**Hand-over after the visit: servo motor for a vertical machine axis**

The customer builds small machining centres. The vertical axis needs an AC servo motor with a holding brake: the head must not drop when power goes. They will take 10,000 a year.

**Duty**
- 1500 W: 6 N m continuous at 2500 rpm, 18 N m peak, in shop air up to 40 °C. There is no cooling air on the machine. It bolts to a 20 mm cast-iron plate.
- With power off it holds 6 N m. 24 V DC is available.
- A belt pulls 500 N across the shaft at the middle of the key, with up to 150 N along the shaft either way. Bearings: 20,000 h at rated speed.

**It must fit**
- Plate: 130 mm square flange, 110 h7 pilot 5 mm high, four 9 mm holes on a 145 mm circle. M8 cap screws go in from the motor side.
- Pulley: shaft 22 h6, tip 57 mm from the mounting face, key 6 × 6 × 40 set 2.5 mm from the tip, M6 thread in the end.
- Drive: 220 V three-phase, 6 A continuous, 18 A peak. It reads a 5 V incremental signal of 2500 lines with U, V, W commutation tracks.
- Their cables: size 28 four-way for power, size 28 fifteen-way for feedback, size 16 three-way for the brake, all leaving upward.

**Limits**
- 250 mm behind the mounting face, 130 mm above the shaft axis with the connectors covered, 10.5 kg.
- Coolant mist and fine chips: IP65 to IEC 60034-5.
- Motors stand in the assembly hall for weeks before cabling. Covers for the two large connectors must not get lost.

**Price**
They compare us with imports. We need a factory cost of about 140 euros, brake and feedback included.

**Design reasoning**

**Six newton metres behind a fixed flange**

The 145 mm bolt circle sets the frame at 130 mm, so the free dimension is length. I start with a permanent-magnet rotor 72 mm across and 50 mm long. At 6 N m the shear at its surface is 2 × 6 / (π × 0.072² × 0.05) = 14.7 kPa, moderate enough to try without a fan.

For the winding I compare coils that span a pole with coils on single teeth. With eight poles, a pole spans 45°, about 36 mm of arc at mid-slot, and every turn crosses that at both ends. A single tooth is 10 mm wide. With 250 mm to share with a brake and a feedback unit, I take twelve teeth with one coil each.

Each coil has 48 turns of 1 mm wire, and four in series make a phase. A mean turn is about 150 mm, so a phase has 192 × 0.15 = 29 m of wire and 0.64 ohm cold. At 6 A the copper loses 3 × 6² × 0.64 = 69 W cold, about 95 W hot. I estimate 1 N m per ampere hot, just enough at the drive's 6 A, and 182 V of its 220 at rated speed and load; the first motors must confirm both.

Twelve slots and eight poles cog 24 times a turn, every 15°. I split the magnets into two rows of eight and stagger them by half of that, 7.5°. One rotor lamination serves both rows: its key tab stands 3.75° off a pole, and one pack of fifty is turned over. A 0.4 mm glass-fibre band holds the magnets and leaves a 1 mm air gap.

**One long barrel, or a stack of sections**

A die-cast barrel from flange to feedback unit would be 152 mm deep. At 1° of draft its bore would open by 2.7 mm a side, to be made up in wall and cut away again. An extrusion has no draft. So the body is a stack: cast front shield, extruded stator housing, cast rear shield, extruded brake housing, cast encoder plate, cast cover.

The cost aim settles the details. Both housings are sawn from one 6063 section, so the brake needs no die of its own. All four body joints share one register, 123 mm, and one O-ring size. The shields, plate, cover and power block are A380 die castings, machined only where something fits. Cutting the front shield from a 130 × 130 × 27 mm billet would start with 1.2 kg of metal, much of it leaving as chips; at 10,000 a year a die is the better spend.

The section's corners are cut back to a 130 mm circle. The M8 heads, 13 mm across, then clear the body by 1.3 mm.

Grub screws would bear on a housing wall only about 4 mm thick, and would carry little heat. I shrink the stator in instead. The seat is 121.83 for a 122 mm stack: 0.17 mm tight cold, and 0.05 mm with everything at 105 °C. That still presses at about 1.7 MPa, and at a friction of 0.1 it holds 0.1 × 1.7 × π × 122 × 50 × 0.061 = 200 N m against a peak of 18. The seat's tolerance lets the stack be at most 0.03 mm undersize. One 4 mm pin clocks the stack as it slides into the hot housing.

**Holding the shaft where the belt pulls**

The pull acts 34.5 mm ahead of the mounting face, 49 mm ahead of the front bearing's centre. The bearings stand 97.5 mm apart, so the front one carries 500 × 146.5 / 97.5 = 751 N and the rear one 251 N. The front bearing must pass over the 22 mm shaft, which makes 25 mm the first common bore. I take a 6205 there, and a 6204 serves behind.

The front bearing locates the shaft, so that the pulley stays put as the motor warms. The rear one floats against a wave washer squeezed from 3.94 to 2.2 mm, which gives 90 N. An inward push of 150 N would beat that and lift the front outer ring off its shoulder, so a steel retainer and three M4 screws clamp it. An outward pull adds to the preload: 0.56 × 751 + 1.9 × 240 = 877 N equivalent. With a 14 kN bearing that is about 27,000 h at 2500 rpm.

The shaft is C45. Its weakest place is the 21.6 mm relief at the output shoulder: 13.75 N m of bending and 18 N m of torque give about 21 MPa nominal; even four times that at a notch is well below C45's fatigue limit, about 250 MPa.

**Brake dust beside an optical disc**

I buy a spring-applied brake, 8 N m at 24 V. Between front bearing and rotor it could be reached only by drawing the rotor. Behind the rear shield it comes off with the rotor still in its bearings, because that shield has four M5 screws of its own; four longer ones hold the brake housing and encoder plate.

The price is that friction dust arises next to the encoder. A 15 × 26 × 7 lip seal in the encoder plate separates the two. It goes on unseen, so its shaft step has a 3 mm lead-in. The encoder is bought too. Its hub sits on a 1:10 taper under one M4 screw, and its body hangs in a spring mount that can be turned 15° each way.

**Coolant, leads and lost caps**

The output shaft runs in a 25 × 40 × 7 seal on a ground track, whose induction hardening isn't in the model yet. The retainer screws lead inside, so they sit on bonded seals. Flat NBR gaskets close the cover, the power block and the brake socket. On each large socket the gasket, tether and dust cap are one moulding, so the socket's four screws keep the cap captive.

A ring-shaped board behind the winding makes the series links and the star point. Three phase leads are tied down on it, rise through a slot in the housing, and coil inside the power block, so that the socket can be lifted for soldering. The block stands on two bare pads that earth it and limit the squeeze of its gasket. The encoder leads fold over the encoder, so the cover draws back far enough to reach the plug.

**Building and opening it**

The wound stator goes into the hot housing from the rear. The rotor, with both bearings and the front shield on it, enters from the front. Then follow the rear shield with its washer, the brake, brake housing, encoder plate and encoder. With the rotor locked by direct current, the encoder's hub is turned to its index and screwed home. Cover, block and sockets come next, then the shaft seal and the output key. Brake service means taking the encoder off and setting it again.

**Against the customer's list**

- 6 N m continuous at 40 °C: to be tested. The two housings offer about 0.09 m²; at 10 W/m²K, 95 W of copper loss alone would warm them by over 100 K. At 105 °C the housings shed 58 W to the air, so the iron plate must take 37 W, the brake coil's 22 W and the iron loss; if a heat calculation denies that, the stack must grow.
- 18 N m peak, and the drive's volts and amperes: the shaft carries the torque, and so does the stator fit as long as the housing stays below about 105 °C, which the heat test must show; the electrical side is to be tested: 18 A give just 18 N m before saturation, and a shortfall needs a longer stack.
- Holding 6 N m: met, 8 N m rated. How far the head drops before the brake closes must be worked out from its closing time.
- Belt loads and 20,000 h: met by calculation for fatigue, 27,000 h; the life of the grease in a hot motor is to be tested.
- Flange (130 mm, 9 mm holes on 145 mm), shaft (22 h6, tip at 57 mm), feedback signal (2500 lines) and plugs (4, 15, 3 ways): met.
- Length 227 mm of 250 and height 116 mm of 130 with caps on: met.
- Mass: estimated at 9.2 kg of 10.5, to be weighed.
- IP65: to be tested with all three plugs fitted. The small brake socket has no cap, so it is open until it is plugged in; it needs one too.
- Captive covers: met on both large sockets.
- 140 euros: not costed; this must precede release. The shared extrusion, common register, castings and interlocked stampings serve it.

Some weak spots stay open. There is no winding temperature sensor, so protection rests on the drive's overload trip; the buyer must confirm that this suffices, or a sensor is needed. Polyester slot liners hold the slots to about 130 °C, although the wire is class F; hotter slots need better liners. The dust seal's track is ground but not hardened, which must change. The rotor laminations have a strip of their own, which wastes the discs punched from the stator's bore.

design.py (build123d, millimetres) builds the pieces and their assembly, and ends with product, the parts list, where each made piece names the folder of its shop programs. Its other words: bodies: what moves as one, the first standing still; joins: how the copies of a body hold; joints: a tree, each at 0 in the pose drawn; loose: taken away before the rest moves; stops: copies that meet at the end of a range; springs: their two ends; cables: drawn only; order: each copy with the way it comes from, and how far; show: about six seconds of the product at work; in_place: wound, tied or threaded where it sits; yearly: how many are made in a year; spec: the ratings, loads, sizes and flows of such a product; drives: what moves each axis; tools: tool points with their payload. Part 1 of 3:

FILE: design.py
"""1.5 kW AC servo motor, 130 frame, with holding brake: 6 N m at 2500 rpm, 12 slots, 8 poles.

Pieces on the shaft's axis are built with z along the shaft toward the rear and y up.
A station is a distance behind the mounting face.
"""
import math

from build123d import *


# ---------------------------------------------------------------- frame
FRAME = 130
HALF = FRAME / 2
LAND = 83  # width of each flat of the body
CORNER_D = 130  # the body's corners are cut back to this circle
GROOVE_W = 5
SIDE_GROOVES = [(12, 2), (19, 3.5), (26, 5.5)]  # distance from the middle, depth
TOP_GROOVE = (26.5, 5.5)  # the same pair in the underside
FLANGE_T, HOUSING_L, SHIELD_T, BRAKE_HOUSING_L, PLATE_T, COVER_L = 15, 102, 10, 40, 12, 47
GASKET_T, GASKET_GAP = 1, 0.85  # as cut, as squeezed
DRAFT, CORE_DRAFT, STOCK = 1, 2, 0.5  # die castings: degrees outside and inside, machining stock

HOUSING_AT = FLANGE_T
SHIELD_AT = HOUSING_AT + HOUSING_L
BRAKE_HOUSING_AT = SHIELD_AT + SHIELD_T
PLATE_AT = BRAKE_HOUSING_AT + BRAKE_HOUSING_L
COVER_AT = PLATE_AT + PLATE_T + GASKET_GAP

# The four body joints share one register and one O-ring
REGISTER_D, REGISTER_L = 123, 6.5
SPIGOT_D, SPIGOT_L, SPIGOT_BORE = 122.95, 5.5, 117
RING_BORE, RING_CORD = 120, 1.5
RING_GROOVE_D, RING_GROOVE_W, RING_GROOVE_AT = 120.6, 2, 1.5
EXTRUDED_BORE = 120.5
TIE_PCD, TIE_ANGLE = 135, 60  # front screws and tie screws
SHIELD_SCREW_ANGLE = 30
TIE_THREAD = 14
SINK_D, SINK_DEPTH = 10, 7  # counterbore for an M5 head on its lock washer
LOBE_CORE_D, LOBE_CORE_AT = 4, (60.6, 23)  # cores that thin the corners of the castings

PITCH = {2.5: 0.45, 3: 0.5, 4: 0.7, 5: 0.8, 6: 1}
CLEAR = {2.5: 2.9, 3: 3.4, 4: 4.5, 5: 5.5}

# ---------------------------------------------------------------- front shield: standard 130 servo flange
FLANGE_CORNER_R = 22
FACED_R = 84.5  # turned faces run out beyond the corners
MOUNT_PCD, MOUNT_D = 145, 9
PILOT_D, PILOT_H = 109.98, 5  # 110 h7
RECESS_D, RECESS_DEPTH = 85, 1
FACE_AT = RECESS_DEPTH - PILOT_H
POCKET_IN, POCKET_OUT, POCKET_RIB, POCKET_FLOOR = 23.5, 35.2, 6.5, 4.5
NOTCH_W, NOTCH_DEPTH = 11.5, 8
RETAINER_PCD, RETAINER_SINK_D, RETAINER_SEAT = 71, 9.5, 2
SCREW_SEAL = (4.5, 7, 1)  # under each retainer screw, whose hole leads inside: bore, outside, thickness
FRONT_SEAL, FRONT_SEAL_AT = (25, 40, 7), -3  # bore, outside, width
FRONT_BEARING, FRONT_BEARING_AT = (25, 52, 15), 7  # 6205
RETAINER_AT = FRONT_BEARING_AT + FRONT_BEARING[2]
HUB_END = RETAINER_AT - 0.15  # the bearing stands proud by more than its width may lack, so that the retainer clamps it
CLIP_ROOM_D = 36
RETAINER_T, RETAINER_D, RETAINER_BORE, RETAINER_LOBE = 4, 62, 45, 13
RIB_T = 3
FLANGE_CORES = [LOBE_CORE_AT[::-1], (42.6, 49.6), (44, 59.5)]

# ---------------------------------------------------------------- stator
SLOTS, STATOR_D, STATOR_BORE = 12, 122, 74
STATOR_SEAT_D = 121.83  # 122 U7, shrunk on at 160 C: 0.17 tight cold, 0.05 and 200 N m with the housing at 105 C, and free only above 140 C
STACK_AT, STACK_L, LAMINATION_T = 38, 50, 0.5
LAMINATIONS = round(STACK_L / LAMINATION_T)
STACK_END = STACK_AT + STACK_L
TOOTH_W, TOOTH_ROOT, TOOTH_NECK = 10, 52, 39.5  # root and neck: distances from the axis along the tooth
SHOE_EDGE, SLOT_MOUTH, SLOT_R = 37.6, 3, 0.8
PEG_PCD, PEG_HOLE, PEG_D, PEG_L = 113, 2.5, 2.3, 2.5
INTERLOCK_D, INTERLOCK_PIT, INTERLOCK_H = 3, 2.98, 0.25  # half-sheared pegs, each tight in the pit of the next lamination
STATOR_INTERLOCK_PCD = 112
STATOR_PIN_D, STATOR_PIN_L, STATOR_PIN_HOLE, STATOR_PIN_AT = 4, 6, 3.98, STACK_END - 3.5  # fitted first: it only clocks the stack as this slides in
STATOR_KEYWAY_W, STATOR_KEYWAY_DEPTH = 4.4, 2.3
LINER_T, LINER_LIP, LINER_OVER = 0.3, 2.8, 2  # the liners stand out of the stack, into rebates of the end insulators
LINER_L, REBATE = STACK_L + 2 * LINER_OVER, LINER_OVER + 0.1
INSULATOR_T, INSULATOR_H, INSULATOR_D, INSULATOR_FLANGE_H = 2, 13, 117, 9
SPOKE_T, SPOKE_R = 3.7, 1.5
SPOKE_W = TOOTH_W + 2 * LINER_T
COIL_IN, COIL_OUT, COIL_GAP = 40.2, 51.3, 3.2  # the gap lets the winding needle through
TURNS, WIRE_D = 48, 1
TERMINAL_AT, TERMINAL_D, TERMINAL_L = (55.5, 5.5), 1.5, 12.5  # two pins behind each tooth, outside the insulator's wall
POST_W, POST_H, POST_HOLE, POST_FLOOR = 3.6, 9, 1.42, 3.5
WIRE_SLOT_W, WIRE_OFFSET, WRAP_H = 1.5, 1.1, 2  # each end of a coil passes the wall and is wrapped twice round its pin
BOARD_PEG_PCD, BOARD_POST_D, BOARD_PEG_D, BOARD_PEG_L, BOARD_PEG_HOLE = 111, 4, 2.3, 4.5, 2.4  # the pegs enter the board before the pins do
BOARD_D, BOARD_BORE, BOARD_T = 117, 80, 1.6
BOARD_AT = STACK_END + INSULATOR_H
BOARD_LANES = [41.6, 46.2, 50.8]  # radii of the tracks of U, V and W
FIRST_COILS = {"U": 11, "V": 0, "W": 1}
LEAD_PADS = [(56, 360 * k / SLOTS) for k in FIRST_COILS.values()]  # radius, angle: each between the pins of its own first coil, behind the wall
TERMINAL_HOLE, LEAD_HOLE = 1.8, 1.5
LEAD_D, LEAD_BEND, LEAD_PITCH = 2, 7, 2.1
LEAD_TIE_R, LEAD_TIE_ANGLE, LEAD_TIE_W, LEAD_TIE_T = 48.5, 75, 2.5, 1  # where the three leads are tied down on the board
LEAD_COIL_R, LEAD_COIL_AT = 11.3, 11.4  # their slack lies round the inside of the power block, this high over the housing
LEAD_TURNS = [(98, (6.8, 180, 13.3, 0.25, 0.55)), (163, (7.5, 247, 11.2, 0.15, 0.45)), (258, (7.8, 343, 10.7, 0.25, 0.45))]  # where each leaves that coil, and turns up to its pin
TIE_NOTCH = (4, 1.5)  # in the insulator's wall: wide, deep

# ---------------------------------------------------------------- rotor
POLES, CORE_D, CORE_BORE = 8, 60, 30
MAGNET_W, MAGNET_CROWN, MAGNET_EDGE = 21.2, 5.6, 2.3
MAGNET_L = STACK_L / 2
STAGGER = 7.5
NIB_W, NIB_H = 1.6, 0.7
TAB_W, TAB_H = 3.9, 2
CORE_HOLE_PCD, CORE_HOLE_D = 44, 5
ROTOR_D = 72
BALANCE_D, BALANCE_T, BALANCE_PCD, BALANCE_HOLE, BALANCE_EDGE = 68, 4, 52, 5, 0.5
BALANCE_BORE = 29.97  # 0.07 tight, of which 120 K of warming take 0.045

# ---------------------------------------------------------------- rear shield, brake, encoder plate: insides
REAR_BEARING, REAR_BEARING_AT = (20, 47, 14), 105  # 6204
WAVE_D, WAVE_BORE, WAVE_T = 46.6, 39.2, 0.6
WAVE_FREE_H, WAVE_WORKING_H = 3.94, 2.2  # the wave washer as sold, and as squeezed between the bearing's outer ring and the seat's floor
SHIELD_HUB_END = REAR_BEARING_AT - SHIELD_AT
SHIELD_FLOOR = SHIELD_HUB_END + REAR_BEARING[2] + WAVE_WORKING_H
SHIELD_BORE, SHIELD_BOSS_END = 30, -4.5
BRAKE_D, BRAKE_L, BRAKE_PCD, BRAKE_BORE = 96, 38, 84, 36
BRAKE_SEAT_D, BRAKE_SEAT = 96.1, SHIELD_T - 1
BRAKE_AT = SHIELD_AT + BRAKE_SEAT
BRAKE_FLANGE_T, BRAKE_DISC_T, ARMATURE_T, BRAKE_GAP = 4, 6, 5, 0.2
ARMATURE_AT = BRAKE_FLANGE_T + BRAKE_DISC_T
MAGNET_FACE = ARMATURE_AT + ARMATURE_T + BRAKE_GAP
BRAKE_DISC_D, BRAKE_SLEEVE_D = 72, 9
BRAKE_COIL = (54, 72, 17)  # bore, outside, length
BRAKE_SPRING_D, BRAKE_SPRING_L = 6, 12
BRAKE_HUB_SQUARE, BRAKE_HUB_D, BRAKE_HUB_L, BRAKE_HUB_BORE = 26, 33, 16, 18
BRAKE_HUB_AT = BRAKE_AT + 3
BRAKE_OUTLET_ANGLE, BRAKE_OUTLET_R, BRAKE_OUTLET_AT = 30, 51, 160.2
REAR_SEAL, REAR_SEAL_AT = (15, 26, 7), 2.5  # in the encoder plate
PLATE_WEB, PLATE_BORE, PLATE_HUB_END = 9, 18, 2
COVER_PILOT_D, COVER_PILOT_H = 79.6, 2
ENCODER_AT = PLATE_AT + PLATE_T + COVER_PILOT_H
ENCODER_D, ENCODER_L, ENCODER_PCD, ENCODER_GAP = 48, 29, 60, 2  # the body hangs in its spring mount, this far off the plate
MOUNT_T, MOUNT_RING, MOUNT_RING_AT, MOUNT_LEG_R, MOUNT_LEG_W = 0.3, (49, 53.4), 10, 25, 10
MOUNT_ANGLE, MOUNT_TRIM, MOUNT_FOOT_R = 30, 15, 34  # the feet's arc slots let the body turn 15 degrees each way, 60 electrical
ENCODER_HUB_L, ENCODER_SCREW_AT, ENCODER_HUB_FLATS = 32, 22, 10
ENCODER_DISC_AT, ENCODER_BOARD_AT = 14, 17

# ---------------------------------------------------------------- shaft: 22 h6 x 57 with a DIN 6885 key
SHAFT_TIP, SHAFT_SHOULDER, SHAFT_D = -57, -7, 21.99
KEY_W, KEY_L, KEY_FROM_TIP, KEYWAY_DEPTH = 6, 40, 2.5, 3.5
KEYWAY_W = 5.98  # 6 P9
KEY_AT = SHAFT_TIP + KEY_FROM_TIP + KEY_L / 2
TIP_THREAD, END_THREAD, CENTRE_RIM = 22, 12, 0.5
BRAKE_KEY_L, BRAKE_KEY_AT = 14, BRAKE_HUB_AT + BRAKE_HUB_L / 2
CORE_KEYWAY_W, CORE_KEYWAY_DEPTH = 4, 2.2
TAPER_AT, TAPER_D, TAPER_L = ENCODER_AT + 2, 9, 10  # 1:10 encoder taper
SHAFT_END = TAPER_AT + TAPER_L
SHAFT_STEPS = {  # diameter, from, to
    "output": (SHAFT_D, SHAFT_TIP, SHAFT_SHOULDER),
    "front bearing": (25.01, SHAFT_SHOULDER, RETAINER_AT),
    "front shoulder": (31, RETAINER_AT, 27),
    "collar": (34, 27, STACK_AT - BALANCE_T),
    "core": (30.04, STACK_AT - BALANCE_T, STACK_END + BALANCE_T + 1),
    "rear shoulder": (25, STACK_END + BALANCE_T + 1, REAR_BEARING_AT),
    "rear bearing": (20.01, REAR_BEARING_AT, BRAKE_HUB_AT),
    "brake": (17.97, BRAKE_HUB_AT, 150),
    "rear seal": (15, 150, ENCODER_AT - 1),
}
GROUND_STEPS = ["output", "front bearing", "core", "rear bearing", "brake", "rear seal"]
LEAD_IN = 0.35  # over 1 mm, on every step
SEAL_LEAD_IN_L = 3  # at the same slope, under the 13.1 of DIN 3760: the rear seal goes on unseen, lip first
RELIEF_DEPTH = 0.2  # at each ground shoulder, as wide as a circlip's groove
CLIP_T, CLIP_GROOVE_W = 1.2, 1.3
CLIP_GROOVES = [(23.9, FRONT_BEARING_AT - CLIP_GROOVE_W), (17, BRAKE_HUB_AT + BRAKE_HUB_L)]  # DIN 471: diameter, from

# ---------------------------------------------------------------- cover, block, sockets
COVER_D, COVER_WALL, COVER_EDGE_R = 85, 2.5, 2
HOOD_W, HOOD_TOP, HOOD_WALL, HOOD_ROOF = 41, 53, 3, 5.5
LEDGE_AT = (12.1, 42.5)  # corner of the two ledges under the roof, in which the socket's screws end blind
COVER_PCD, COVER_LUG_D, COVER_FLANGE_D, COVER_FLANGE_T = 100, 12, 90, 4
BLOCK_W, BLOCK_H, BLOCK_R, BLOCK_FLOOR = 41, 27, 3, 3
BLOCK_MOUTH, BLOCK_BOSS_R = 30, 3.2  # the socket's flange overlaps the mouth by 4 all round
BLOCK_WINDOW, BLOCK_SCREWS = (12, 26), (21, 10)
BLOCK_PAD = (6.5, 17)  # two bare pads stand through the gasket on the housing: they earth the block and limit the squeeze
POWER_AT, BRAKE_SOCKET_AT, SIGNAL_AT = 95.5, 147, 205.5
LEAD_SLOT, LEADS_AT = (18, 9), 106  # where the phase leads rise through the housing
GROMMET_SLOT, EARTH_WINDOW = (9, 3), (8, 12)  # in the block's gasket, which keeps the leads off the metal
SOCKET_FLANGE_T = 2.5
LARGE = dict(flange=38, thick=SOCKET_FLANGE_T, pitch=30, screw=3, barrel=31, bore=27, high=15.5, tail=22, hole=23)  # shell size 28
SMALL = dict(flange=25, thick=1.8, pitch=18, screw=2.5, barrel=16, bore=13, high=11.7, tail=12, hole=14)  # shell size 16
SOCKET_TAIL_L, CUP_L, SOCKET_THREAD = 5, 4, 7
SMALL_THREAD, SMALL_RUNOUT = 3.5, 1.6  # blind in the housing's wall: depth, and pitches drilled beyond it
CAP_D, CAP_LID_D, CAP_LID_AT, CAP_LID_T, CAP_RECESS_D, CAP_SKIRT_AT = 35, 37.5, 18, 2, 27, 4.5
CAP_TAB, CAP_TAB_BLEND = (27.5, 8), 3
TETHER_W, TETHER_OUT, TETHER_BENDS = 10, 27.5, (8, 3.5)  # 34 long between points 22 apart: the cap lifts clear of its 11 of barrel
SLEEVE_L, SLEEVE_WALL, SLEEVE_COLLAR_D, SLEEVE_COLLAR_T, SLEEVE_DRAFT = 54.5, 1.5, 35, 2.4, 0.5
SLEEVE_PLAY, SLEEVE_RIB_R, SLEEVE_GRIP = 0.2, 1.5, 0.2  # three ribs take up the play and grip the shaft
LABEL_T = 0.2
RATING_PLATE, RATING_PLATE_AT = (40, 40, 3), 48
SIDE_LABEL, SIDE_LABEL_AT = (59, 25, 1), (3, 72)  # height over the axis, station
DOT_D, DOT_AT = 13, (-3.5, 11)  # across the block, over its foot

ON_FLOOR = (Align.CENTER, Align.CENTER, Align.MIN)


# ================================================================ shared features
def polar(r, angle):
    return r * math.cos(math.radians(angle)), r * math.sin(math.radians(angle))


def spun(point, angle):
    x, y = point
    return polar(math.hypot(x, y), math.degrees(math.atan2(y, x)) + angle)


def bolt_circle(pcd, count, start=0):
    return [polar(pcd / 2, start + 360 * k / count) for k in range(count)]


def corners(w, h):
    return [(w / 2, h / 2), (-w / 2, h / 2), (-w / 2, -h / 2), (w / 2, -h / 2)]


def tan(angle):
    return math.tan(math.radians(angle))


def turned(points):
    """The solid of revolution of a section given as (r, z), or (r, z, radius of that corner)."""
    with BuildPart() as part:
        with BuildSketch(Plane.XZ) as section:
            with BuildLine():
                Polyline(*[p[:2] for p in points], close=True)
            make_face()
            for r, z, radius in (p for p in points if len(p) == 3):
                fillet(section.vertices().sort_by_distance((r, z, 0))[0], radius)
        revolve(axis=Axis.Z)
    return part.part


def tap_drill(d, thread, runout=3):
    """Diameter and full depth of the hole under a blind thread."""
    return round(d - PITCH[d], 2), thread + runout * PITCH[d]


def blind_thread(d, thread, runout=3):
    """A tapped hole that runs from z = 0 toward +z and ends in the drill's point."""
    core, deep = tap_drill(d, thread, runout)
    return turned([(0, 0), (d / 2, 0), (d / 2, thread), (core / 2, thread), (core / 2, deep), (0, deep + core / 2 * tan(20))])


def facing(x, y, z, way):
    """A place whose z points along way."""
    return Plane(origin=(x, y, z), z_dir=way).location


def body_outline():
    shoulder = math.sqrt((CORNER_D / 2) ** 2 - (LAND / 2) ** 2)
    quarter = [(HALF, LAND / 2), (shoulder, LAND / 2), (LAND / 2, shoulder), (LAND / 2, HALF)]
    with BuildSketch() as outline:
        with BuildLine():
            Polyline(*[spun(p, 90 * k) for k in range(4) for p in quarter], close=True)
        make_face()
        fillet(outline.vertices().filter_by(lambda v: max(abs(v.X), abs(v.Y)) > HALF - 1), 1.2)
        fillet(outline.vertices().filter_by(lambda v: max(abs(v.X), abs(v.Y)) < shoulder + 1), 1)
    return outline.sketch


def extrusion_section():
    with BuildSketch() as section:
        add(body_outline())
        for place, deep in SIDE_GROOVES:
            with Locations(*corners(FRAME, 2 * place)):
                RectangleRounded(2 * deep, GROOVE_W, 0.6, mode=Mode.SUBTRACT)
        with Locations(*corners(2 * TOP_GROOVE[0], FRAME)):
            RectangleRounded(GROOVE_W, 2 * TOP_GROOVE[1], 0.6, mode=Mode.SUBTRACT)
        Circle(EXTRUDED_BORE / 2, mode=Mode.SUBTRACT)
    return section.sketch


def spigot_path(face, way):
    """The turned face and spigot of a shield, from the outside inward; way is +1 if the spigot points to +z."""
    r, groove = SPIGOT_D / 2, RING_GROOVE_D / 2
    steps = [(FACED_R, 0), (r, 0), (r, RING_GROOVE_AT), (groove, RING_GROOVE_AT), (groove, RING_GROOVE_AT + RING_GROOVE_W),
             (r, RING_GROOVE_AT + RING_GROOVE_W), (r, SPIGOT_L - 0.5), (r - 0.5, SPIGOT_L), (SPIGOT_BORE / 2 - 1, SPIGOT_L)]
    return [(radius, face + way * z) for radius, z in steps]


def spigot_cut(face, way):
    path = spigot_path(face, way)
    clear = face + way * (SPIGOT_L + 2)
    return turned([*path, (path[-1][0], clear), (path[0][0], clear)])


def register_path(face, way):
    """The register in a housing's end, with its lead-in for the O-ring; way is +1 if it runs toward +z."""
    return [(REGISTER_D / 2 + 0.4, face), (REGISTER_D / 2, face + way), (REGISTER_D / 2, face + way * REGISTER_L)]


def bored(path):
    return turned([(0, path[0][1]), *path, (0, path[-1][1])])


def seat_path(d, mouth, floor):
    """A seat for a bearing or seal, with a 20 degree lead-in."""
    way = math.copysign(1, floor - mouth)
    return [(d / 2 + 0.3, mouth), (d / 2, mouth + 0.8 * way), (d / 2, floor)]


def ribs(angles, inner, outer, root, tip, width=RIB_T, rounded=False):
    """Drafted radial ribs, or bosses tied to a hub, that rise from z = root to z = tip."""
    with BuildPart() as part:
        with BuildSketch(Plane.XY.offset(root)):
            with Locations(*[Location((*polar((inner + outer) / 2, a), 0), a) for a in angles]):
                if rounded:
                    SlotCenterToCenter(outer - inner, width)
                else:
                    Rectangle(outer - inner, width)
        extrude(amount=tip - root, taper=CORE_DRAFT)
    return part.part


def core_pins(places, d, face, tip):
    """Drafted, round-nosed blind cores from z = face to z = tip."""
    with BuildPart() as pins:
        with Locations(*places):
            add(turned([(0, face), (d / 2, face), (d / 2 - abs(tip - face) * tan(3), tip, 0.8), (0, tip)]))
    return pins.part


LOBE_CORES = [spun(point, 90 * k) for point in (LOBE_CORE_AT, LOBE_CORE_AT[::-1]) for k in range(4)]
TIE_SCREWS, SHIELD_SCREWS = bolt_circle(TIE_PCD, 4, TIE_ANGLE), bolt_circle(TIE_PCD, 4, SHIELD_SCREW_ANGLE)
SPIGOT_CAST = SPIGOT_D / 2 + STOCK
WALL_IN = SPIGOT_BORE / 2

# ================================================================ front shield
PILOT_PATH = [(FACED_R, 0), (PILOT_D / 2, 0), (PILOT_D / 2, 0.5 - PILOT_H), (PILOT_D / 2 - 0.5, -PILOT_H), (RECESS_D / 2 + 0.2, -PILOT_H)]
RECESS_PATH = [(RECESS_D / 2 + 0.2, -PILOT_H), (RECESS_D / 2, 0.2 - PILOT_H), (RECESS_D / 2, FACE_AT)]
FRONT_SEAL_PATH = seat_path(FRONT_SEAL[1], FACE_AT, FRONT_SEAL_AT + FRONT_SEAL[2])
FRONT_SEAT_PATH = [*seat_path(FRONT_BEARING[1], HUB_END, FRONT_BEARING_AT), (CLIP_ROOM_D / 2, FRONT_BEARING_AT), (CLIP_ROOM_D / 2, 3)]
MOUNT_HOLES, RETAINER_SCREWS = bolt_circle(MOUNT_PCD, 4, 45), bolt_circle(RETAINER_PCD, 3)
FRONT_HUB_R = 43  # the hub and its three bosses are faced out to here


def pocket_outline(side, inset):
    """One of the six pockets round the seal, on one side of the retainer screw that lies on x."""
    with BuildSketch() as pocket:
        with BuildLine():
            Polyline((0, 0), (2 * POCKET_OUT, 0), polar(2 * POCKET_OUT, side * 60), close=True)
        make_face()
        Circle(POCKET_OUT - inset, mode=Mode.INTERSECT)
        Circle(POCKET_IN + inset, mode=Mode.SUBTRACT)
        with PolarLocations(POCKET_OUT - 5, 6):
            Rectangle(20, POCKET_RIB + 2 * inset, mode=Mode.SUBTRACT)
        with Locations((RETAINER_PCD / 2, 0)):
            Circle(RETAINER_SINK_D / 2 + 1.8 + inset, mode=Mode.SUBTRACT)
        fillet(pocket.vertices(), 1.8 - inset)
    return pocket.sketch


def flange_cores():
    """They thin the flange's corners from behind, outside the O-ring."""
    back = FLANGE_T + STOCK
    with BuildPart() as cores:
        with BuildSketch(Plane.XY.offset(back)) as pocket:
            with Locations((HALF - 2.5, MOUNT_HOLES[0][1] - 6.6)):
                Rectangle(20, 36, align=(Align.MAX, Align.MAX))
            Circle(SPIGOT_CAST + 1.5, mode=Mode.SUBTRACT)
            fillet(pocket.vertices(), 1.7)
        corner = extrude(amount=4 - back, taper=3, mode=Mode.PRIVATE)
        with PolarLocations(0, 4):
            add(corner)
        add(core_pins([spun(point, 90 * k) for point in FLANGE_CORES for k in range(4)], LOBE_CORE_D, back, 4))
    return cores.part


def front_shield_casting():
    back, tip, hub = FLANGE_T + STOCK, FLANGE_T + SPIGOT_L + STOCK, HUB_END + STOCK
    face, drum = FACE_AT - STOCK, FRONT_BEARING_AT + STOCK
    with BuildPart() as casting:
        with BuildSketch(Plane.XY.offset(back)):
            RectangleRounded(FRAME, FRAME, FLANGE_CORNER_R)
        extrude(amount=-back - STOCK, taper=DRAFT)
        Cylinder(WALL_IN + 2, 2 * tip, mode=Mode.SUBTRACT)
        add(turned([(19.6, face), (41.8, face), (42, -PILOT_H - STOCK), (55.4, -PILOT_H - STOCK), (55.6, -STOCK), (SPIGOT_CAST + 0.2, -STOCK),
                    (SPIGOT_CAST + 0.2, back), (SPIGOT_CAST, tip), (WALL_IN, tip), (WALL_IN - 0.6, 3.8, 1), (53.5, 3.8, 1), (50, 0.5, 1.5), (39.2, 0.5, 1.5),
                    (38.7, drum, 1.5), (31.5, drum, 1.5), (31, hub), (25.7, hub), (25.2, drum), (17.6, drum), (17.3, 3.5), (19.2, 3.5)]))
        add(ribs((0, 120, 240), 32, RETAINER_PCD / 2, 0, hub, 12, rounded=True))  # bosses for the retainer screws
        add(ribs(range(30, 360, 60), 37, WALL_IN + 1, 0, 12, RIB_T + 0.6))
        for side in (1, -1):
            pocket = loft([Pos(0, 0, z) * pocket_outline(side, (z - face) * tan(3)) for z in (face, POCKET_FLOOR)], ruled=True, mode=Mode.PRIVATE)
            pocket = pocket.fillet(1, pocket.edges().group_by(Axis.Z)[-1])
            with PolarLocations(0, 3):
                add(pocket, mode=Mode.SUBTRACT)
        with BuildSketch(Plane.XY.offset(face)):
            with Locations(*RETAINER_SCREWS):
                Circle(RETAINER_SINK_D / 2)
        extrude(amount=RETAINER_SEAT - face, taper=4, mode=Mode.SUBTRACT)
        with BuildSketch(Plane.XY.offset(-STOCK)):  # notches for the front screws, open to the rim
            x, y = polar(TIE_PCD / 2, TIE_ANGLE)
            with PolarLocations(0, 4), Locations((x, y + 5)):
                SlotCenterToCenter(10, NOTCH_W, rotation=90)
        extrude(amount=NOTCH_DEPTH + STOCK, taper=3, mode=Mode.SUBTRACT)
        with BuildSketch(Plane.XY.offset(-STOCK)):  # mounting holes, cored and then drilled
            with Locations(*MOUNT_HOLES):
                Circle(MOUNT_D / 2 - 0.2)
        extrude(amount=back + STOCK, taper=2.4, mode=Mode.SUBTRACT)
        add(flange_cores(), mode=Mode.SUBTRACT)
        for start, end in ((RETAINER_SEAT, 10), (hub, 12)):
            add(core_pins(RETAINER_SCREWS, CLEAR[4] - 0.3, start, end), mode=Mode.SUBTRACT)
    return casting.part


def make_front_shield():
    with BuildPart() as shield:
        add(front_shield_casting())
        add(spigot_cut(FLANGE_T, 1), mode=Mode.SUBTRACT)
        with Locations((0, 0, HUB_END)):
            Cylinder(FRONT_HUB_R, 2, align=ON_FLOOR, mode=Mode.SUBTRACT)
        add(bored(FRONT_SEAT_PATH), mode=Mode.SUBTRACT)
        add(turned([(0, -8), (PILOT_PATH[0][0], -8), *PILOT_PATH, *RECESS_PATH[1:], *FRONT_SEAL_PATH, (0, FRONT_SEAL_PATH[-1][1])]), mode=Mode.SUBTRACT)
        for places, d in ((MOUNT_HOLES, MOUNT_D), (TIE_SCREWS, CLEAR[5]), (RETAINER_SCREWS, CLEAR[4])):
            with Locations(*places):
                Hole(d / 2)
    return shield.part


def retainer_outline():
    with BuildSketch() as outline:
        Circle(RETAINER_D / 2)
        with Locations(*RETAINER_SCREWS):
            Circle(RETAINER_LOBE / 2)
        fillet(outline.vertices(), 4)
    return outline.sketch


def make_bearing_retainer():
    with BuildPart() as retainer:
        extrude(retainer_outline(), amount=RETAINER_T)
        Hole(RETAINER_BORE / 2)
        with Locations(*RETAINER_SCREWS):
            Hole(4 / 2)  # M4
    return retainer.part


# ================================================================ the two housings, cut from one extrusion
STATOR_SEAT_PATH = [*register_path(HOUSING_L, -1), (STATOR_SEAT_D / 2, HOUSING_L - REGISTER_L - 2), (STATOR_SEAT_D / 2, STACK_AT - HOUSING_AT)]
HOUSING_REAR_THREADS = TIE_SCREWS + SHIELD_SCREWS
HOUSING_TOP_THREADS = [(x, POWER_AT - HOUSING_AT + z) for x, z in [*corners(*BLOCK_SCREWS), (0, 0)]]  # the block's four, and the earth screw
BRAKE_SOCKET_THREADS = [(x, BRAKE_SOCKET_AT - BRAKE_HOUSING_AT + z) for x, z in corners(SMALL["pitch"], SMALL["pitch"])]
TOP = Plane(origin=(0, HALF, 0), x_dir=(1, 0, 0), z_dir=(0, -1, 0))  # x across, y along the shaft, z into the metal


def make_stator_housing():
    with BuildPart() as housing:
        extrude(extrusion_section(), amount=HOUSING_L)
        add(bored(register_path(0, 1)), mode=Mode.SUBTRACT)
        add(bored(STATOR_SEAT_PATH), mode=Mode.SUBTRACT)
        with Locations(*[facing(x, y, 0, (0, 0, 1)) for x, y in TIE_SCREWS], *[facing(x, y, HOUSING_L, (0, 0, -1)) for x, y in HOUSING_REAR_THREADS]):
            add(blind_thread(5, TIE_THREAD), mode=Mode.SUBTRACT)
        with BuildSketch(TOP):
            with Locations((0, LEADS_AT - HOUSING_AT)):
                SlotOverall(*LEAD_SLOT)
            with Locations(*HOUSING_TOP_THREADS):
                Circle(3 / 2)  # M3
            with Locations((0, STATOR_PIN_AT - HOUSING_AT)):
                Circle(STATOR_PIN_HOLE / 2)
        extrude(amount=10, mode=Mode.SUBTRACT)
    return housing.part


def make_brake_housing():
    with BuildPart() as housing:
        extrude(extrusion_section(), amount=BRAKE_HOUSING_L)
        add(bored(register_path(0, 1)), mode=Mode.SUBTRACT)
        add(bored(register_path(BRAKE_HOUSING_L, -1)), mode=Mode.SUBTRACT)
        with Locations(*TIE_SCREWS):
            Hole(CLEAR[5] / 2)
        with BuildSketch(TOP):
            with Locations((0, BRAKE_SOCKET_AT - BRAKE_HOUSING_AT)):
                Circle(SMALL["hole"] / 2)
        extrude(amount=10, mode=Mode.SUBTRACT)
        with Locations(*[facing(x, HALF, z, (0, -1, 0)) for x, z in BRAKE_SOCKET_THREADS]):
            add(blind_thread(SMALL["screw"], SMALL_THREAD, SMALL_RUNOUT), mode=Mode.SUBTRACT)
    return housing.part


# ================================================================ rear shield and encoder plate
REAR_SEAT_PATH = [*seat_path(REAR_BEARING[1] + 0.02, SHIELD_HUB_END, SHIELD_FLOOR), (SHIELD_BORE / 2, SHIELD_FLOOR), (SHIELD_BORE / 2, SHIELD_T)]
BRAKE_SEAT_PATH = [(BRAKE_SEAT_D / 2 + 0.3, SHIELD_T), (BRAKE_SEAT_D / 2, SHIELD_T - 0.3), (BRAKE_SEAT_D / 2, BRAKE_SEAT)]
BRAKE_SCREWS = bolt_circle(BRAKE_PCD, 3, 90)
SHIELD_HUB_R = 29
REAR_SEAL_PATH = [*seat_path(REAR_SEAL[1], PLATE_HUB_END, REAR_SEAL_AT + REAR_SEAL[2]), (PLATE_BORE / 2, REAR_SEAL_AT + REAR_SEAL[2]),
                  (PLATE_BORE / 2, PLATE_T + COVER_PILOT_H + 1)]
COVER_PILOT_PATH = [(FACED_R, PLATE_T), (COVER_PILOT_D / 2, PLATE_T), (COVER_PILOT_D / 2, PLATE_T + COVER_PILOT_H - 0.5),
                    (COVER_PILOT_D / 2 - 0.5, PLATE_T + COVER_PILOT_H), (PLATE_BORE / 2 - 2, PLATE_T + COVER_PILOT_H)]
PLATE_HUB_R = 18
COVER_SCREWS = bolt_circle(COVER_PCD, 4, 45)
COVER_THREAD = 8.5
ENCODER_SCREWS = bolt_circle(ENCODER_PCD, 2, MOUNT_ANGLE)


def plate_rim(thick):
    """The cast rim of a plate that matches the housings' outline."""
    with BuildPart() as rim:
        extrude(Pos(0, 0, -STOCK) * body_outline(), amount=thick + 2 * STOCK, taper=DRAFT)
        Cylinder(WALL_IN + 2, 4 * thick, mode=Mode.SUBTRACT)
    return rim.part


def rear_shield_casting():
    front, back, hub = -SPIGOT_L - STOCK, SHIELD_T + SPIGOT_L + STOCK, SHIELD_HUB_END - STOCK
    floor, web, seat = SHIELD_FLOOR - STOCK, 5.5, BRAKE_SEAT + STOCK
    with BuildPart() as casting:
        add(plate_rim(SHIELD_T))
        add(turned([(23.2, hub), (27.5, hub), (28.2, web, 1.5), (WALL_IN - 0.6, web, 1.5), (WALL_IN, front), (SPIGOT_CAST, front), (SPIGOT_CAST + 0.2, -STOCK),
                    (SPIGOT_CAST + 0.2, SHIELD_T + STOCK), (SPIGOT_CAST, back), (WALL_IN, back), (WALL_IN - 0.4, SHIELD_T, 1), (47.6, SHIELD_T), (47.4, seat),
                    (14.2, seat), (14.6, floor), (22.7, floor)]))
        add(ribs(range(30, 360, 60), 26, WALL_IN + 1, web + 1, -1, RIB_T + 0.4))
        with BuildSketch(Plane.XY.offset(web + 1)):
            with Locations(*BRAKE_SCREWS):
                Circle(5.3)
        extrude(amount=SHIELD_BOSS_END - web - 1, taper=CORE_DRAFT)
        with BuildSketch(Plane.XY.offset(SHIELD_T + STOCK)):
            with Locations(*HOUSING_REAR_THREADS):
                Circle(SINK_D / 2)
        extrude(amount=-SINK_DEPTH - STOCK, taper=CORE_DRAFT, mode=Mode.SUBTRACT)
        add(core_pins(LOBE_CORES, LOBE_CORE_D, SHIELD_T + STOCK, 2.5), mode=Mode.SUBTRACT)
        add(core_pins(BRAKE_SCREWS, 3.8, seat, 0), mode=Mode.SUBTRACT)
    return casting.part


def make_rear_shield():
    with BuildPart() as shield:
        add(rear_shield_casting())
        add(spigot_cut(0, -1), mode=Mode.SUBTRACT)
        add(spigot_cut(SHIELD_T, 1), mode=Mode.SUBTRACT)
        with Locations((0, 0, SHIELD_HUB_END - 2)):
            Cylinder(SHIELD_HUB_R, 2, align=ON_FLOOR, mode=Mode.SUBTRACT)
        add(bored(REAR_SEAT_PATH), mode=Mode.SUBTRACT)
        add(bored(BRAKE_SEAT_PATH), mode=Mode.SUBTRACT)
        with Locations(*HOUSING_REAR_THREADS):
            Hole(CLEAR[5] / 2)
        with Locations(*BRAKE_SCREWS):
            Hole(5 / 2)  # M5
    return shield.part


def plate_cores():
    return core_pins(LOBE_CORES, LOBE_CORE_D, -STOCK, PLATE_WEB) + core_pins(SHIELD_SCREWS, 7, -STOCK, PLATE_WEB)


def encoder_plate_casting():
    front, back, hub = -SPIGOT_L - STOCK, PLATE_T + STOCK, PLATE_HUB_END - STOCK
    floor, pilot = REAR_SEAL_AT + REAR_SEAL[2] - STOCK, PLATE_T + COVER_PILOT_H + STOCK
    with BuildPart() as casting:
        add(plate_rim(PLATE_T))
        add(turned([(12.7, hub), (16.5, hub), (17, PLATE_WEB, 1.5), (WALL_IN - 0.7, PLATE_WEB, 1.5), (WALL_IN, front), (SPIGOT_CAST, front), (SPIGOT_CAST + 0.2, -STOCK),
                    (SPIGOT_CAST + 0.2, back), (40.4, back), (40.2, pilot), (8.2, pilot), (8.6, floor), (12.3, floor)]))
        add(ribs(range(45, 360, 90), COVER_PCD / 2, WALL_IN, PLATE_WEB + 1, -0.4, 9.2, rounded=True))  # bosses for the cover's screws
        add(ribs(range(0, 360, 60), 15, WALL_IN + 1, PLATE_WEB + 1, 4, RIB_T + 0.3))
        with BuildSketch(Plane.XY.offset(back)):
            with Locations(*TIE_SCREWS):
                Circle(SINK_D / 2)
        extrude(amount=-SINK_DEPTH - STOCK, taper=CORE_DRAFT, mode=Mode.SUBTRACT)
        add(plate_cores(), mode=Mode.SUBTRACT)
    return casting.part


def make_encoder_plate():
    with BuildPart() as plate:
        add(encoder_plate_casting())
        add(spigot_cut(0, -1), mode=Mode.SUBTRACT)
        add(turned([*COVER_PILOT_PATH, (COVER_PILOT_PATH[-1][0], 2 * PLATE_T), (COVER_PILOT_PATH[0][0], 2 * PLATE_T)]), mode=Mode.SUBTRACT)
        with Locations((0, 0, PLATE_HUB_END - 2)):
            Cylinder(PLATE_HUB_R, 2, align=ON_FLOOR, mode=Mode.SUBTRACT)
        add(bored(REAR_SEAL_PATH), mode=Mode.SUBTRACT)
        with Locations(*TIE_SCREWS):
            Hole(CLEAR[5] / 2)
        with Locations(*ENCODER_SCREWS):
            Hole(3 / 2)  # M3
        with Locations(*[facing(x, y, PLATE_T, (0, 0, -1)) for x, y in COVER_SCREWS]):
            add(blind_thread(4, COVER_THREAD), mode=Mode.SUBTRACT)
    return plate.part


# ================================================================ encoder cover and power block
HOOD_CAST = HOOD_TOP + 1.1  # at the mouth; the draft leaves 0.3 of stock at the far end
HOOD_CEILING = HOOD_TOP - HOOD_ROOF + 0.5  # at the mouth
COVER_SOCKET_AT = SIGNAL_AT - COVER_AT
COVER_THREADS = [(x, COVER_SOCKET_AT + z) for x, z in corners(LARGE["pitch"], LARGE["pitch"])]
SOCKET_SCREWS = corners(LARGE["pitch"], LARGE["pitch"])
BLOCK_PADS = [(side * BLOCK_SCREWS[0] / 2, 0) for side in (1, -1)]


def hood_outline(d, wide, top, corner, blend):
    with BuildSketch() as outline:
        Circle(d / 2)
        RectangleRounded(wide, top, corner, align=(Align.CENTER, Align.MIN))
        fillet(outline.vertices().filter_by(lambda v: abs(abs(v.X) - wide / 2) < 0.01 and v.Y < d / 2), blend)
    return outline.sketch


def cover_mouth(top):
    return hood_outline(COVER_D - 2 * COVER_WALL, HOOD_W - 2 * HOOD_WALL, top, 1.8, 5)


def cover_flange():
    with BuildSketch() as outline:
        Circle(COVER_FLANGE_D / 2)
        with PolarLocations(COVER_PCD / 2 - 5, 4, 45):
            SlotCenterToCenter(10, COVER_LUG_D)
        fillet(outline.vertices(), 2)
    return outline.sketch


def cover_room():
    deep = COVER_L + STOCK - COVER_WALL
    with BuildPart() as room:
        extrude(Pos(0, 0, -STOCK) * cover_mouth(LEDGE_AT[1]), amount=deep, taper=DRAFT)
        with BuildSketch(Plane.XY.offset(-STOCK)):
            RectangleRounded(2 * LEDGE_AT[0], HOOD_CEILING, 1.8, align=(Align.CENTER, Align.MIN))
        extrude(amount=deep, taper=DRAFT)
        fillet(room.edges().filter_by(lambda e: math.dist((abs(e.center().X), e.center().Y), LEDGE_AT) < 1 and e.length > deep / 2), 1)
        fillet(room.edges().group_by(Axis.Z)[-1], 0.8)
    return room.part


def encoder_cover_casting():
    with BuildPart() as casting:
        extrude(Pos(0, 0, -STOCK) * hood_outline(COVER_D, HOOD_W, HOOD_CAST, 3.2, 2), amount=COVER_L + STOCK, taper=DRAFT)
        fillet(casting.edges().group_by(Axis.Z)[-1], COVER_EDGE_R)
        extrude(Pos(0, 0, -STOCK) * cover_flange(), amount=COVER_FLANGE_T + STOCK, taper=CORE_DRAFT)
        add(cover_room(), mode=Mode.SUBTRACT)
    return casting.part


def make_encoder_cover():
    with BuildPart() as cover:
        add(encoder_cover_casting())
        split(bisect_by=Plane.XY, keep=Keep.TOP)
        roof = TOP.offset(HALF - HOOD_TOP)
        split(bisect_by=roof, keep=Keep.TOP)
        with BuildSketch(roof):
            with Locations((0, COVER_SOCKET_AT)):
                Circle(LARGE["hole"] / 2)
        extrude(amount=HOOD_ROOF + 2, mode=Mode.SUBTRACT)
        with Locations(*[facing(x, HOOD_TOP, z, (0, -1, 0)) for x, z in COVER_THREADS]):
            add(blind_thread(LARGE["screw"], SOCKET_THREAD), mode=Mode.SUBTRACT)
        with Locations(*COVER_SCREWS):
            Hole(CLEAR[4] / 2)
    return cover.part


def power_block_casting():
    """Built upright: z rises from its foot."""
    top = BLOCK_H + STOCK
    with BuildPart() as casting:
        with BuildSketch(Plane.XY.offset(top)):
            RectangleRounded(BLOCK_W, BLOCK_W, BLOCK_R)
        extrude(amount=-top - STOCK, taper=DRAFT)
        with BuildSketch(Plane.XY.offset(-STOCK)):
            with Locations(*BLOCK_PADS):
                RectangleRounded(BLOCK_PAD[0] + 2 * STOCK, BLOCK_PAD[1] + 2 * STOCK, 1)
        extrude(amount=-GASKET_GAP, taper=5)
        with BuildSketch(Plane.XY.offset(top)) as room:
            Rectangle(BLOCK_MOUTH, BLOCK_MOUTH)
            with Locations(*SOCKET_SCREWS):
                Circle(BLOCK_BOSS_R, mode=Mode.SUBTRACT)
            fillet(room.vertices(), 1.8)
        extrude(amount=BLOCK_FLOOR - top, taper=CORE_DRAFT, mode=Mode.SUBTRACT)
        fillet(casting.edges().filter_by_position(Axis.Z, BLOCK_FLOOR - 0.1, BLOCK_FLOOR + 0.1), 0.6)
        with BuildSketch(Plane.XY.offset(BLOCK_FLOOR)):
            RectangleRounded(*BLOCK_WINDOW, 3)
        extrude(amount=-BLOCK_FLOOR - STOCK, taper=5, mode=Mode.SUBTRACT)
    return casting.part


def make_power_block():
    with BuildPart() as block:
        add(power_block_casting())
        split(bisect_by=Plane.XY.offset(BLOCK_H), keep=Keep.BOTTOM)
        split(bisect_by=Plane.XY.offset(-GASKET_GAP), keep=Keep.TOP)
        with BuildSketch():
            Rectangle(2 * BLOCK_W, 2 * BLOCK_W)
            with Locations(*BLOCK_PADS):
                Rectangle(*BLOCK_PAD, mode=Mode.SUBTRACT)
        extrude(amount=-2 * GASKET_GAP, mode=Mode.SUBTRACT)
        with Locations(*corners(*BLOCK_SCREWS)):
            Hole(CLEAR[3] / 2)
        with Locations(*[facing(x, y, BLOCK_H, (0, 0, -1)) for x, y in SOCKET_SCREWS]):
            add(blind_thread(LARGE["screw"], SOCKET_THREAD), mode=Mode.SUBTRACT)
    return block.part


# ================================================================ gaskets and labels, die-cut
def cut_sheet(outline, thick):
    with BuildPart() as sheet:
        extrude(outline, amount=thick)
    return sheet.part


def socket_flange(shell, hole):
    with BuildSketch() as outline:
        RectangleRounded(shell["flange"], shell["flange"], 3)
        Circle(hole / 2, mode=Mode.SUBTRACT)
        with Locations(*corners(shell["pitch"], shell["pitch"])):
            Circle(max(CLEAR[shell["screw"]], 3) / 2, mode=Mode.SUBTRACT)
    return outline.sketch


def make_brake_socket_gasket():
    return cut_sheet(socket_flange(SMALL, SMALL["hole"]), GASKET_T)


def make_block_gasket():
    with BuildPart() as gasket:
        with BuildSketch():
            RectangleRounded(BLOCK_W - 1, BLOCK_W - 1, BLOCK_R - 0.5)
            RectangleRounded(*EARTH_WINDOW, 3, mode=Mode.SUBTRACT)
            with Locations((0, POWER_AT - LEADS_AT)):
                SlotOverall(*GROMMET_SLOT, mode=Mode.SUBTRACT)
            with Locations(*BLOCK_PADS):
                RectangleRounded(BLOCK_PAD[0] + 1, BLOCK_PAD[1] + 1, 1, mode=Mode.SUBTRACT)
        extrude(amount=GASKET_T)
    return gasket.part


def make_cover_gasket():
    with BuildPart() as gasket:
        with BuildSketch():
            add(cover_flange())
            add(hood_outline(COVER_D, HOOD_W + 0.4, HOOD_TOP, 2, 2))
            add(cover_mouth(HOOD_CEILING), mode=Mode.SUBTRACT)
            with Locations(*COVER_SCREWS):
                Circle(CLEAR[4] / 2, mode=Mode.SUBTRACT)
        extrude(amount=GASKET_T)
    return gasket.part


def make_rating_plate():
    return cut_sheet(RectangleRounded(*RATING_PLATE), LABEL_T)


def make_side_label():
    return cut_sheet(RectangleRounded(*SIDE_LABEL), LABEL_T)


def make_inspection_dot():
    return cut_sheet(Circle(DOT_D / 2), LABEL_T)


# ================================================================ stator
HALF_SLOT = 180 / SLOTS
SHOE_HALF = SHOE_EDGE * tan(HALF_SLOT) - SLOT_MOUTH / 2 / math.cos(math.radians(HALF_SLOT))
PEGS = bolt_circle(PEG_PCD, 6)
STATOR_INTERLOCKS = bolt_circle(STATOR_INTERLOCK_PCD, 6, 2 * HALF_SLOT)
BOARD_PEGS = bolt_circle(BOARD_PEG_PCD, 6, 3 * HALF_SLOT)
COIL_TERMINALS = [(TERMINAL_AT[0], -TERMINAL_AT[1]), TERMINAL_AT]  # start and finish of the coil on the x axis
COIL_ENDS = [y + math.copysign(WIRE_OFFSET, y) for _, y in COIL_TERMINALS]
TERMINALS = [spun(pin, 360 * k / SLOTS) for k in range(SLOTS) for pin in COIL_TERMINALS]


def interlocked(outline, places):
    """A lamination with a peg above and a pit below at each place; the die stacks them into a pack."""
    with BuildPart() as lamination:
        extrude(outline, amount=LAMINATION_T)
        with Locations(*places):
            Cylinder(INTERLOCK_D / 2, LAMINATION_T + INTERLOCK_H, align=ON_FLOOR)
            Cylinder(INTERLOCK_PIT / 2, INTERLOCK_H, align=ON_FLOOR, mode=Mode.SUBTRACT)
    return lamination.part


def slot_wall(shoe):
    """The corners of a slot that lies on the x axis, from one shoe round the yoke to the other."""
    half = [spun(p, -HALF_SLOT) for p in (shoe, (TOOTH_NECK, TOOTH_W / 2), (TOOTH_ROOT, TOOTH_W / 2))]
    return [*half, (TOOTH_ROOT / math.cos(math.radians(HALF_SLOT)), 0), *[(x, -y) for x, y in reversed(half)]]


def slot_outline():
    wall = slot_wall((SHOE_EDGE, SHOE_HALF))
    with BuildSketch() as slot:
        with BuildLine():
            Polyline((STATOR_BORE / 2 - 2, -SLOT_MOUTH / 2), *wall, (STATOR_BORE / 2 - 2, SLOT_MOUTH / 2), close=True)
        make_face()
        fillet(slot.vertices().filter_by(lambda v: v.X > TOOTH_NECK - 1), SLOT_R)
    return slot.sketch


def stator_keyway():
    with BuildSketch() as keyway:
        with Locations((0, STATOR_D / 2 - STATOR_KEYWAY_DEPTH)):
            RectangleRounded(STATOR_KEYWAY_W, STATOR_KEYWAY_DEPTH + 1, 0.4, align=(Align.CENTER, Align.MIN))
    return keyway.sketch


def make_stator_lamination():
    with BuildSketch() as outline:
        Circle(STATOR_D / 2)
        Circle(STATOR_BORE / 2, mode=Mode.SUBTRACT)
        with PolarLocations(0, SLOTS, HALF_SLOT):
            add(slot_outline(), mode=Mode.SUBTRACT)
        with Locations(*PEGS):
            Circle(PEG_HOLE / 2, mode=Mode.SUBTRACT)
        add(stator_keyway(), mode=Mode.SUBTRACT)
    return interlocked(outline.sketch, STATOR_INTERLOCKS)


def liner_path():
    """The corners of the liner's outer face."""
    slope = math.atan2(SHOE_HALF - TOOTH_W / 2, SHOE_EDGE - TOOTH_NECK)
    return slot_wall((TOOTH_NECK + LINER_LIP * math.cos(slope), TOOTH_W / 2 + LINER_LIP * math.sin(slope)))

def make_slot_liner():
    with BuildPart() as liner:
        with BuildSketch():
            with BuildLine():
                FilletPolyline(*liner_path(), radius=SLOT_R)
                offset(amount=LINER_T, side=Side.LEFT)
            make_face()
        extrude(amount=LINER_L)
    return liner.part


def insulator_rebates():
    """For the ends of the liners, and the pegs of the last lamination."""
    with BuildPart() as rebates:
        with BuildSketch():
            with PolarLocations(0, SLOTS, HALF_SLOT):
                add(slot_outline())
                with Locations((SHOE_EDGE + 0.8, 0)):
                    Rectangle(3, SLOT_MOUTH + 2 * LINER_LIP)  # leaves no feather edge on the shoes
        extrude(amount=REBATE)
        with Locations(*STATOR_INTERLOCKS):
            Cylinder(INTERLOCK_D / 2 + 0.3, 2 * INTERLOCK_H, align=ON_FLOOR)
    return rebates.part


def make_end_insulator():
    """Lies on the stack's end at z = 0: a spoke on each tooth, between a wall on the yoke and a flange on the shoe.

    Behind the wall stand the posts of the terminal pins and the pegs of the board, which only the rear one of the two uses.
    """
    wall, flange = COIL_OUT + 0.1, COIL_IN - 0.1
    with BuildPart() as insulator:
        Cylinder(INSULATOR_D / 2, INSULATOR_T, align=ON_FLOOR)
        with BuildSketch():
            RegularPolygon(wall + 2.2, SLOTS, major_radius=False, rotation=HALF_SLOT)
        extrude(amount=INSULATOR_H, taper=DRAFT)
        with BuildSketch(Plane.XY.offset(INSULATOR_H)):
            RegularPolygon(wall + INSULATOR_H * tan(DRAFT), SLOTS, major_radius=False, rotation=HALF_SLOT)
        extrude(amount=-INSULATOR_H, taper=DRAFT, mode=Mode.SUBTRACT)
        with BuildPart(mode=Mode.PRIVATE) as tooth:
            with BuildSketch(Plane.YZ.offset(flange - 1)) as spoke:
                Rectangle(SPOKE_W, SPOKE_T, align=(Align.CENTER, Align.MIN))
                fillet(spoke.vertices().group_by(Axis.Y)[-1], SPOKE_R)
            extrude(amount=wall - flange + 2)
            with BuildSketch():
                with Locations((flange - 1.1, 0)):
                    RectangleRounded(2.2, 2 * SHOE_HALF - 0.4, 0.7)
            extrude(amount=INSULATOR_FLANGE_H, taper=DRAFT)
            with BuildSketch():
                with Locations(*[(x - 0.6, y) for x, y in COIL_TERMINALS]):
                    SlotOverall(POST_W + 1.6, POST_W)
            extrude(amount=POST_H, taper=DRAFT)
        with PolarLocations(0, SLOTS):
            add(tooth.part)
        with BuildSketch(Plane.XY.offset(POST_H)):
            with PolarLocations(0, SLOTS), Locations(*[(wall + 1, y) for y in COIL_ENDS]):
                Rectangle(4, WIRE_SLOT_W)
        extrude(amount=INSULATOR_H, taper=-DRAFT, mode=Mode.SUBTRACT)
        with Locations(*[(x, y, POST_FLOOR) for x, y in TERMINALS]):
            Cylinder(POST_HOLE / 2, POST_H, align=ON_FLOOR, mode=Mode.SUBTRACT)
        with Locations((0, 0, INSULATOR_H)), PolarLocations(wall + 3, 6, LEAD_TIE_ANGLE):
            Box(6, TIE_NOTCH[0], 2 * TIE_NOTCH[1], mode=Mode.SUBTRACT)
        post, peg, tip = BOARD_POST_D / 2, BOARD_PEG_D / 2, INSULATOR_H + BOARD_PEG_L
        with Locations(*BOARD_PEGS):
            add(turned([(0, 0), (post, 0), (post - INSULATOR_H * tan(DRAFT), INSULATOR_H), (peg, INSULATOR_H), (peg - 0.05, tip - 1), (peg / 2, tip), (0, tip)]))
        add(insulator_rebates(), mode=Mode.SUBTRACT)
        with BuildSketch():
            with Locations(*PEGS):
                Circle(PEG_D / 2)
        extrude(amount=-PEG_L, taper=DRAFT)
    return insulator.part


def make_coil():
    """The winding of the tooth along x, with each end wrapped round its terminal pin."""
    long = STACK_L + 2 * SPOKE_T
    with BuildPart() as coil:
        for place in (COIL_IN, COIL_OUT):
            build = place * tan(HALF_SLOT) - COIL_GAP / 2 - SPOKE_W / 2
            with BuildSketch(Plane.YZ.offset(place)):
                with Locations((0, STACK_L / 2)):
                    RectangleRounded(SPOKE_W + 2 * build, long + 2 * build, SPOKE_R + build)
        loft(ruled=True)
        with BuildSketch(Plane.YZ.offset(TERMINAL_AT[0])):
            with Locations(*[(y, STACK_L + POST_H + 0.7 * WIRE_D) for y in COIL_ENDS]):
                Circle(WIRE_D / 2)
        extrude(amount=COIL_OUT - 2 - TERMINAL_AT[0])
        with Locations(*[(x, y, STACK_L + POST_H) for x, y in COIL_TERMINALS]):
            Cylinder(TERMINAL_D / 2 + WIRE_D, WRAP_H, align=ON_FLOOR)
            Cylinder(TERMINAL_D / 2 + 0.02, WRAP_H, align=ON_FLOOR, mode=Mode.SUBTRACT)
        with BuildSketch(Plane.YZ):
            with Locations((0, STACK_L / 2)):
                RectangleRounded(SPOKE_W, long, SPOKE_R)
        extrude(amount=STATOR_D, mode=Mode.SUBTRACT)
    return coil.part


def make_connection_board():
    with BuildPart() as board:
        Cylinder(BOARD_D / 2, BOARD_T, align=ON_FLOOR)
        Hole(BOARD_BORE / 2)
        with Locations(*TERMINALS):
            Hole(TERMINAL_HOLE / 2)
        with Locations(*BOARD_PEGS):
            Hole(BOARD_PEG_HOLE / 2)
        with Locations(*[polar(*pad) for pad in LEAD_PADS]):
            Hole(LEAD_HOLE / 2)
    return board.part


def make_terminal_pin():
    r = TERMINAL_D / 2
    return turned([(0, 0), (r - 0.3, 0), (r, 0.5), (r, TERMINAL_L - 0.8), (r - 0.5, TERMINAL_L), (0, TERMINAL_L)])


def make_lead_tie():
    """Drawn tight round the board's ring, which lies along x, and the three phase leads on it."""
    inner, outer, half, top = BOARD_BORE / 2, BOARD_D / 2, LEAD_PITCH + LEAD_D / 2, BOARD_T + LEAD_D
    with BuildPart() as tie:
        with BuildSketch(Plane.XZ):
            loop = Polygon((inner, 0), (outer, 0), (outer, BOARD_T), (LEAD_TIE_R + half, top), (LEAD_TIE_R - half, top), (inner, BOARD_T), align=None)
            offset(amount=LEAD_TIE_T)
            add(loop, mode=Mode.SUBTRACT)
        extrude(amount=LEAD_TIE_W / 2, both=True)
        with Locations((LEAD_TIE_R, 0, top + LEAD_TIE_T / 2)):
            Box(4.5, 4.5, 3.5, align=ON_FLOOR)  # its head
    return tie.part


# ================================================================ rotor
COLLAR_AT = SHAFT_STEPS["collar"][1]
ROTOR_INTERLOCKS = bolt_circle(BALANCE_PCD, 4)  # the pegs of each pack's last lamination stand in holes of the balance ring
RELIEFS = [(round(d) - 2 * RELIEF_DEPTH, end - CLIP_GROOVE_W if start < COLLAR_AT else start) for d, start, end in map(SHAFT_STEPS.get, GROUND_STEPS)]


def shaft_profile(stock=0):
    """(r, z) from the tip to the encoder end, with a lead-in on every step; stock is left where it is ground."""
    points = []
    for name, (d, start, end) in SHAFT_STEPS.items():
        over = stock if name in GROUND_STEPS else 0
        long = SEAL_LEAD_IN_L if name == "rear seal" else 1
        r, nose, lead_in = d / 2 + over, d / 2 - long * LEAD_IN, long + over / LEAD_IN
        points += [(nose, start), (r, start + lead_in)] if start <= COLLAR_AT else [(r, start)]
        points += [(r, end - lead_in), (nose, end)] if start >= COLLAR_AT else [(r, end)]
    return [*points, (TAPER_D / 2 + stock, points[-1][1]), (TAPER_D / 2 + stock, TAPER_AT), (TAPER_D / 2 - TAPER_L / 20 + stock, SHAFT_END)]


KEYWAYS = [  # width, length, middle, radius of the floor; all face down
    (KEYWAY_W, KEY_L, KEY_AT, round(SHAFT_D) / 2 - KEYWAY_DEPTH),
    (KEYWAY_W, BRAKE_KEY_L, BRAKE_KEY_AT, BRAKE_HUB_BORE / 2 - KEYWAY_DEPTH),
    (CORE_KEYWAY_W, STACK_L + 11, STACK_AT + STACK_L / 2 + 3, CORE_BORE / 2 - CORE_KEYWAY_DEPTH),
]


def make_shaft():
    with BuildPart() as shaft:
        add(turned([(0, SHAFT_TIP), *shaft_profile(), (0, SHAFT_END)]))
        for d, start in CLIP_GROOVES + RELIEFS:
            add(turned([(d / 2, start), (d, start), (d, start + CLIP_GROOVE_W), (d / 2, start + CLIP_GROOVE_W)]), mode=Mode.SUBTRACT)
        for wide, long, middle, floor in KEYWAYS:
            with BuildSketch(Plane.XZ.offset(floor)):
                with Locations((0, middle)):
                    SlotOverall(long, wide, rotation=90)
            extrude(amount=10, mode=Mode.SUBTRACT)
        for z, way, d, thread in ((SHAFT_TIP, 1, 6, TIP_THREAD), (SHAFT_END, -1, 4, END_THREAD)):
            with Locations(facing(0, 0, z, (0, 0, way))):
                add(blind_thread(d, thread), mode=Mode.SUBTRACT)
                Cone(d / 2 + CENTRE_RIM, 0, (d / 2 + CENTRE_RIM) / tan(30), align=ON_FLOOR, mode=Mode.SUBTRACT)  # centre for turning and grinding
    return shaft.part


def make_rotor_lamination():
    """The tab stands half the stagger off a pole; turned over, the same pack carries the other row."""
    with BuildSketch() as outline:
        Circle(CORE_D / 2)
        with PolarLocations(CORE_D / 2, POLES, (360 / POLES + STAGGER) / 2):
            RectangleRounded(2 * NIB_H, NIB_W, 0.3)
        Circle(CORE_BORE / 2, mode=Mode.SUBTRACT)
        with Locations((0, -CORE_BORE / 2)):
            RectangleRounded(TAB_W, 2 * TAB_H, 0.4)
        with Locations(*bolt_circle(CORE_HOLE_PCD, 4, 45)):
            Circle(CORE_HOLE_D / 2, mode=Mode.SUBTRACT)
    return interlocked(outline.sketch, ROTOR_INTERLOCKS)


def make_magnet():
    r, half = CORE_D / 2, MAGNET_W / 2
    foot, edge = math.sqrt(r**2 - half**2), math.sqrt((r + MAGNET_EDGE) ** 2 - half**2)
    with BuildPart() as magnet:
        with BuildSketch():
            with BuildLine():
                ThreePointArc((foot, -half), (r, 0), (foot, half))
                Line((foot, half), (edge, half))
                ThreePointArc((edge, half), (r + MAGNET_CROWN, 0), (edge, -half))
                Line((edge, -half), (foot, -half))
            make_face()
        extrude(amount=MAGNET_L)
    return magnet.part


def tube(bore, d, long):
    with BuildPart() as part:
        Cylinder(d / 2, long, align=ON_FLOOR)
        Hole(bore / 2)
    return part.part


def make_magnet_band():
    return tube(CORE_D + 2 * MAGNET_CROWN, ROTOR_D, STACK_L)


def make_balance_ring():
    with BuildPart() as ring:
        add(tube(BALANCE_BORE, BALANCE_D, BALANCE_T))
        chamfer(ring.edges().filter_by(GeomType.CIRCLE), BALANCE_EDGE)
        with Locations(*bolt_circle(BALANCE_PCD, POLES)):
            Hole(BALANCE_HOLE / 2)  # they take the balancing putty
    return ring.part
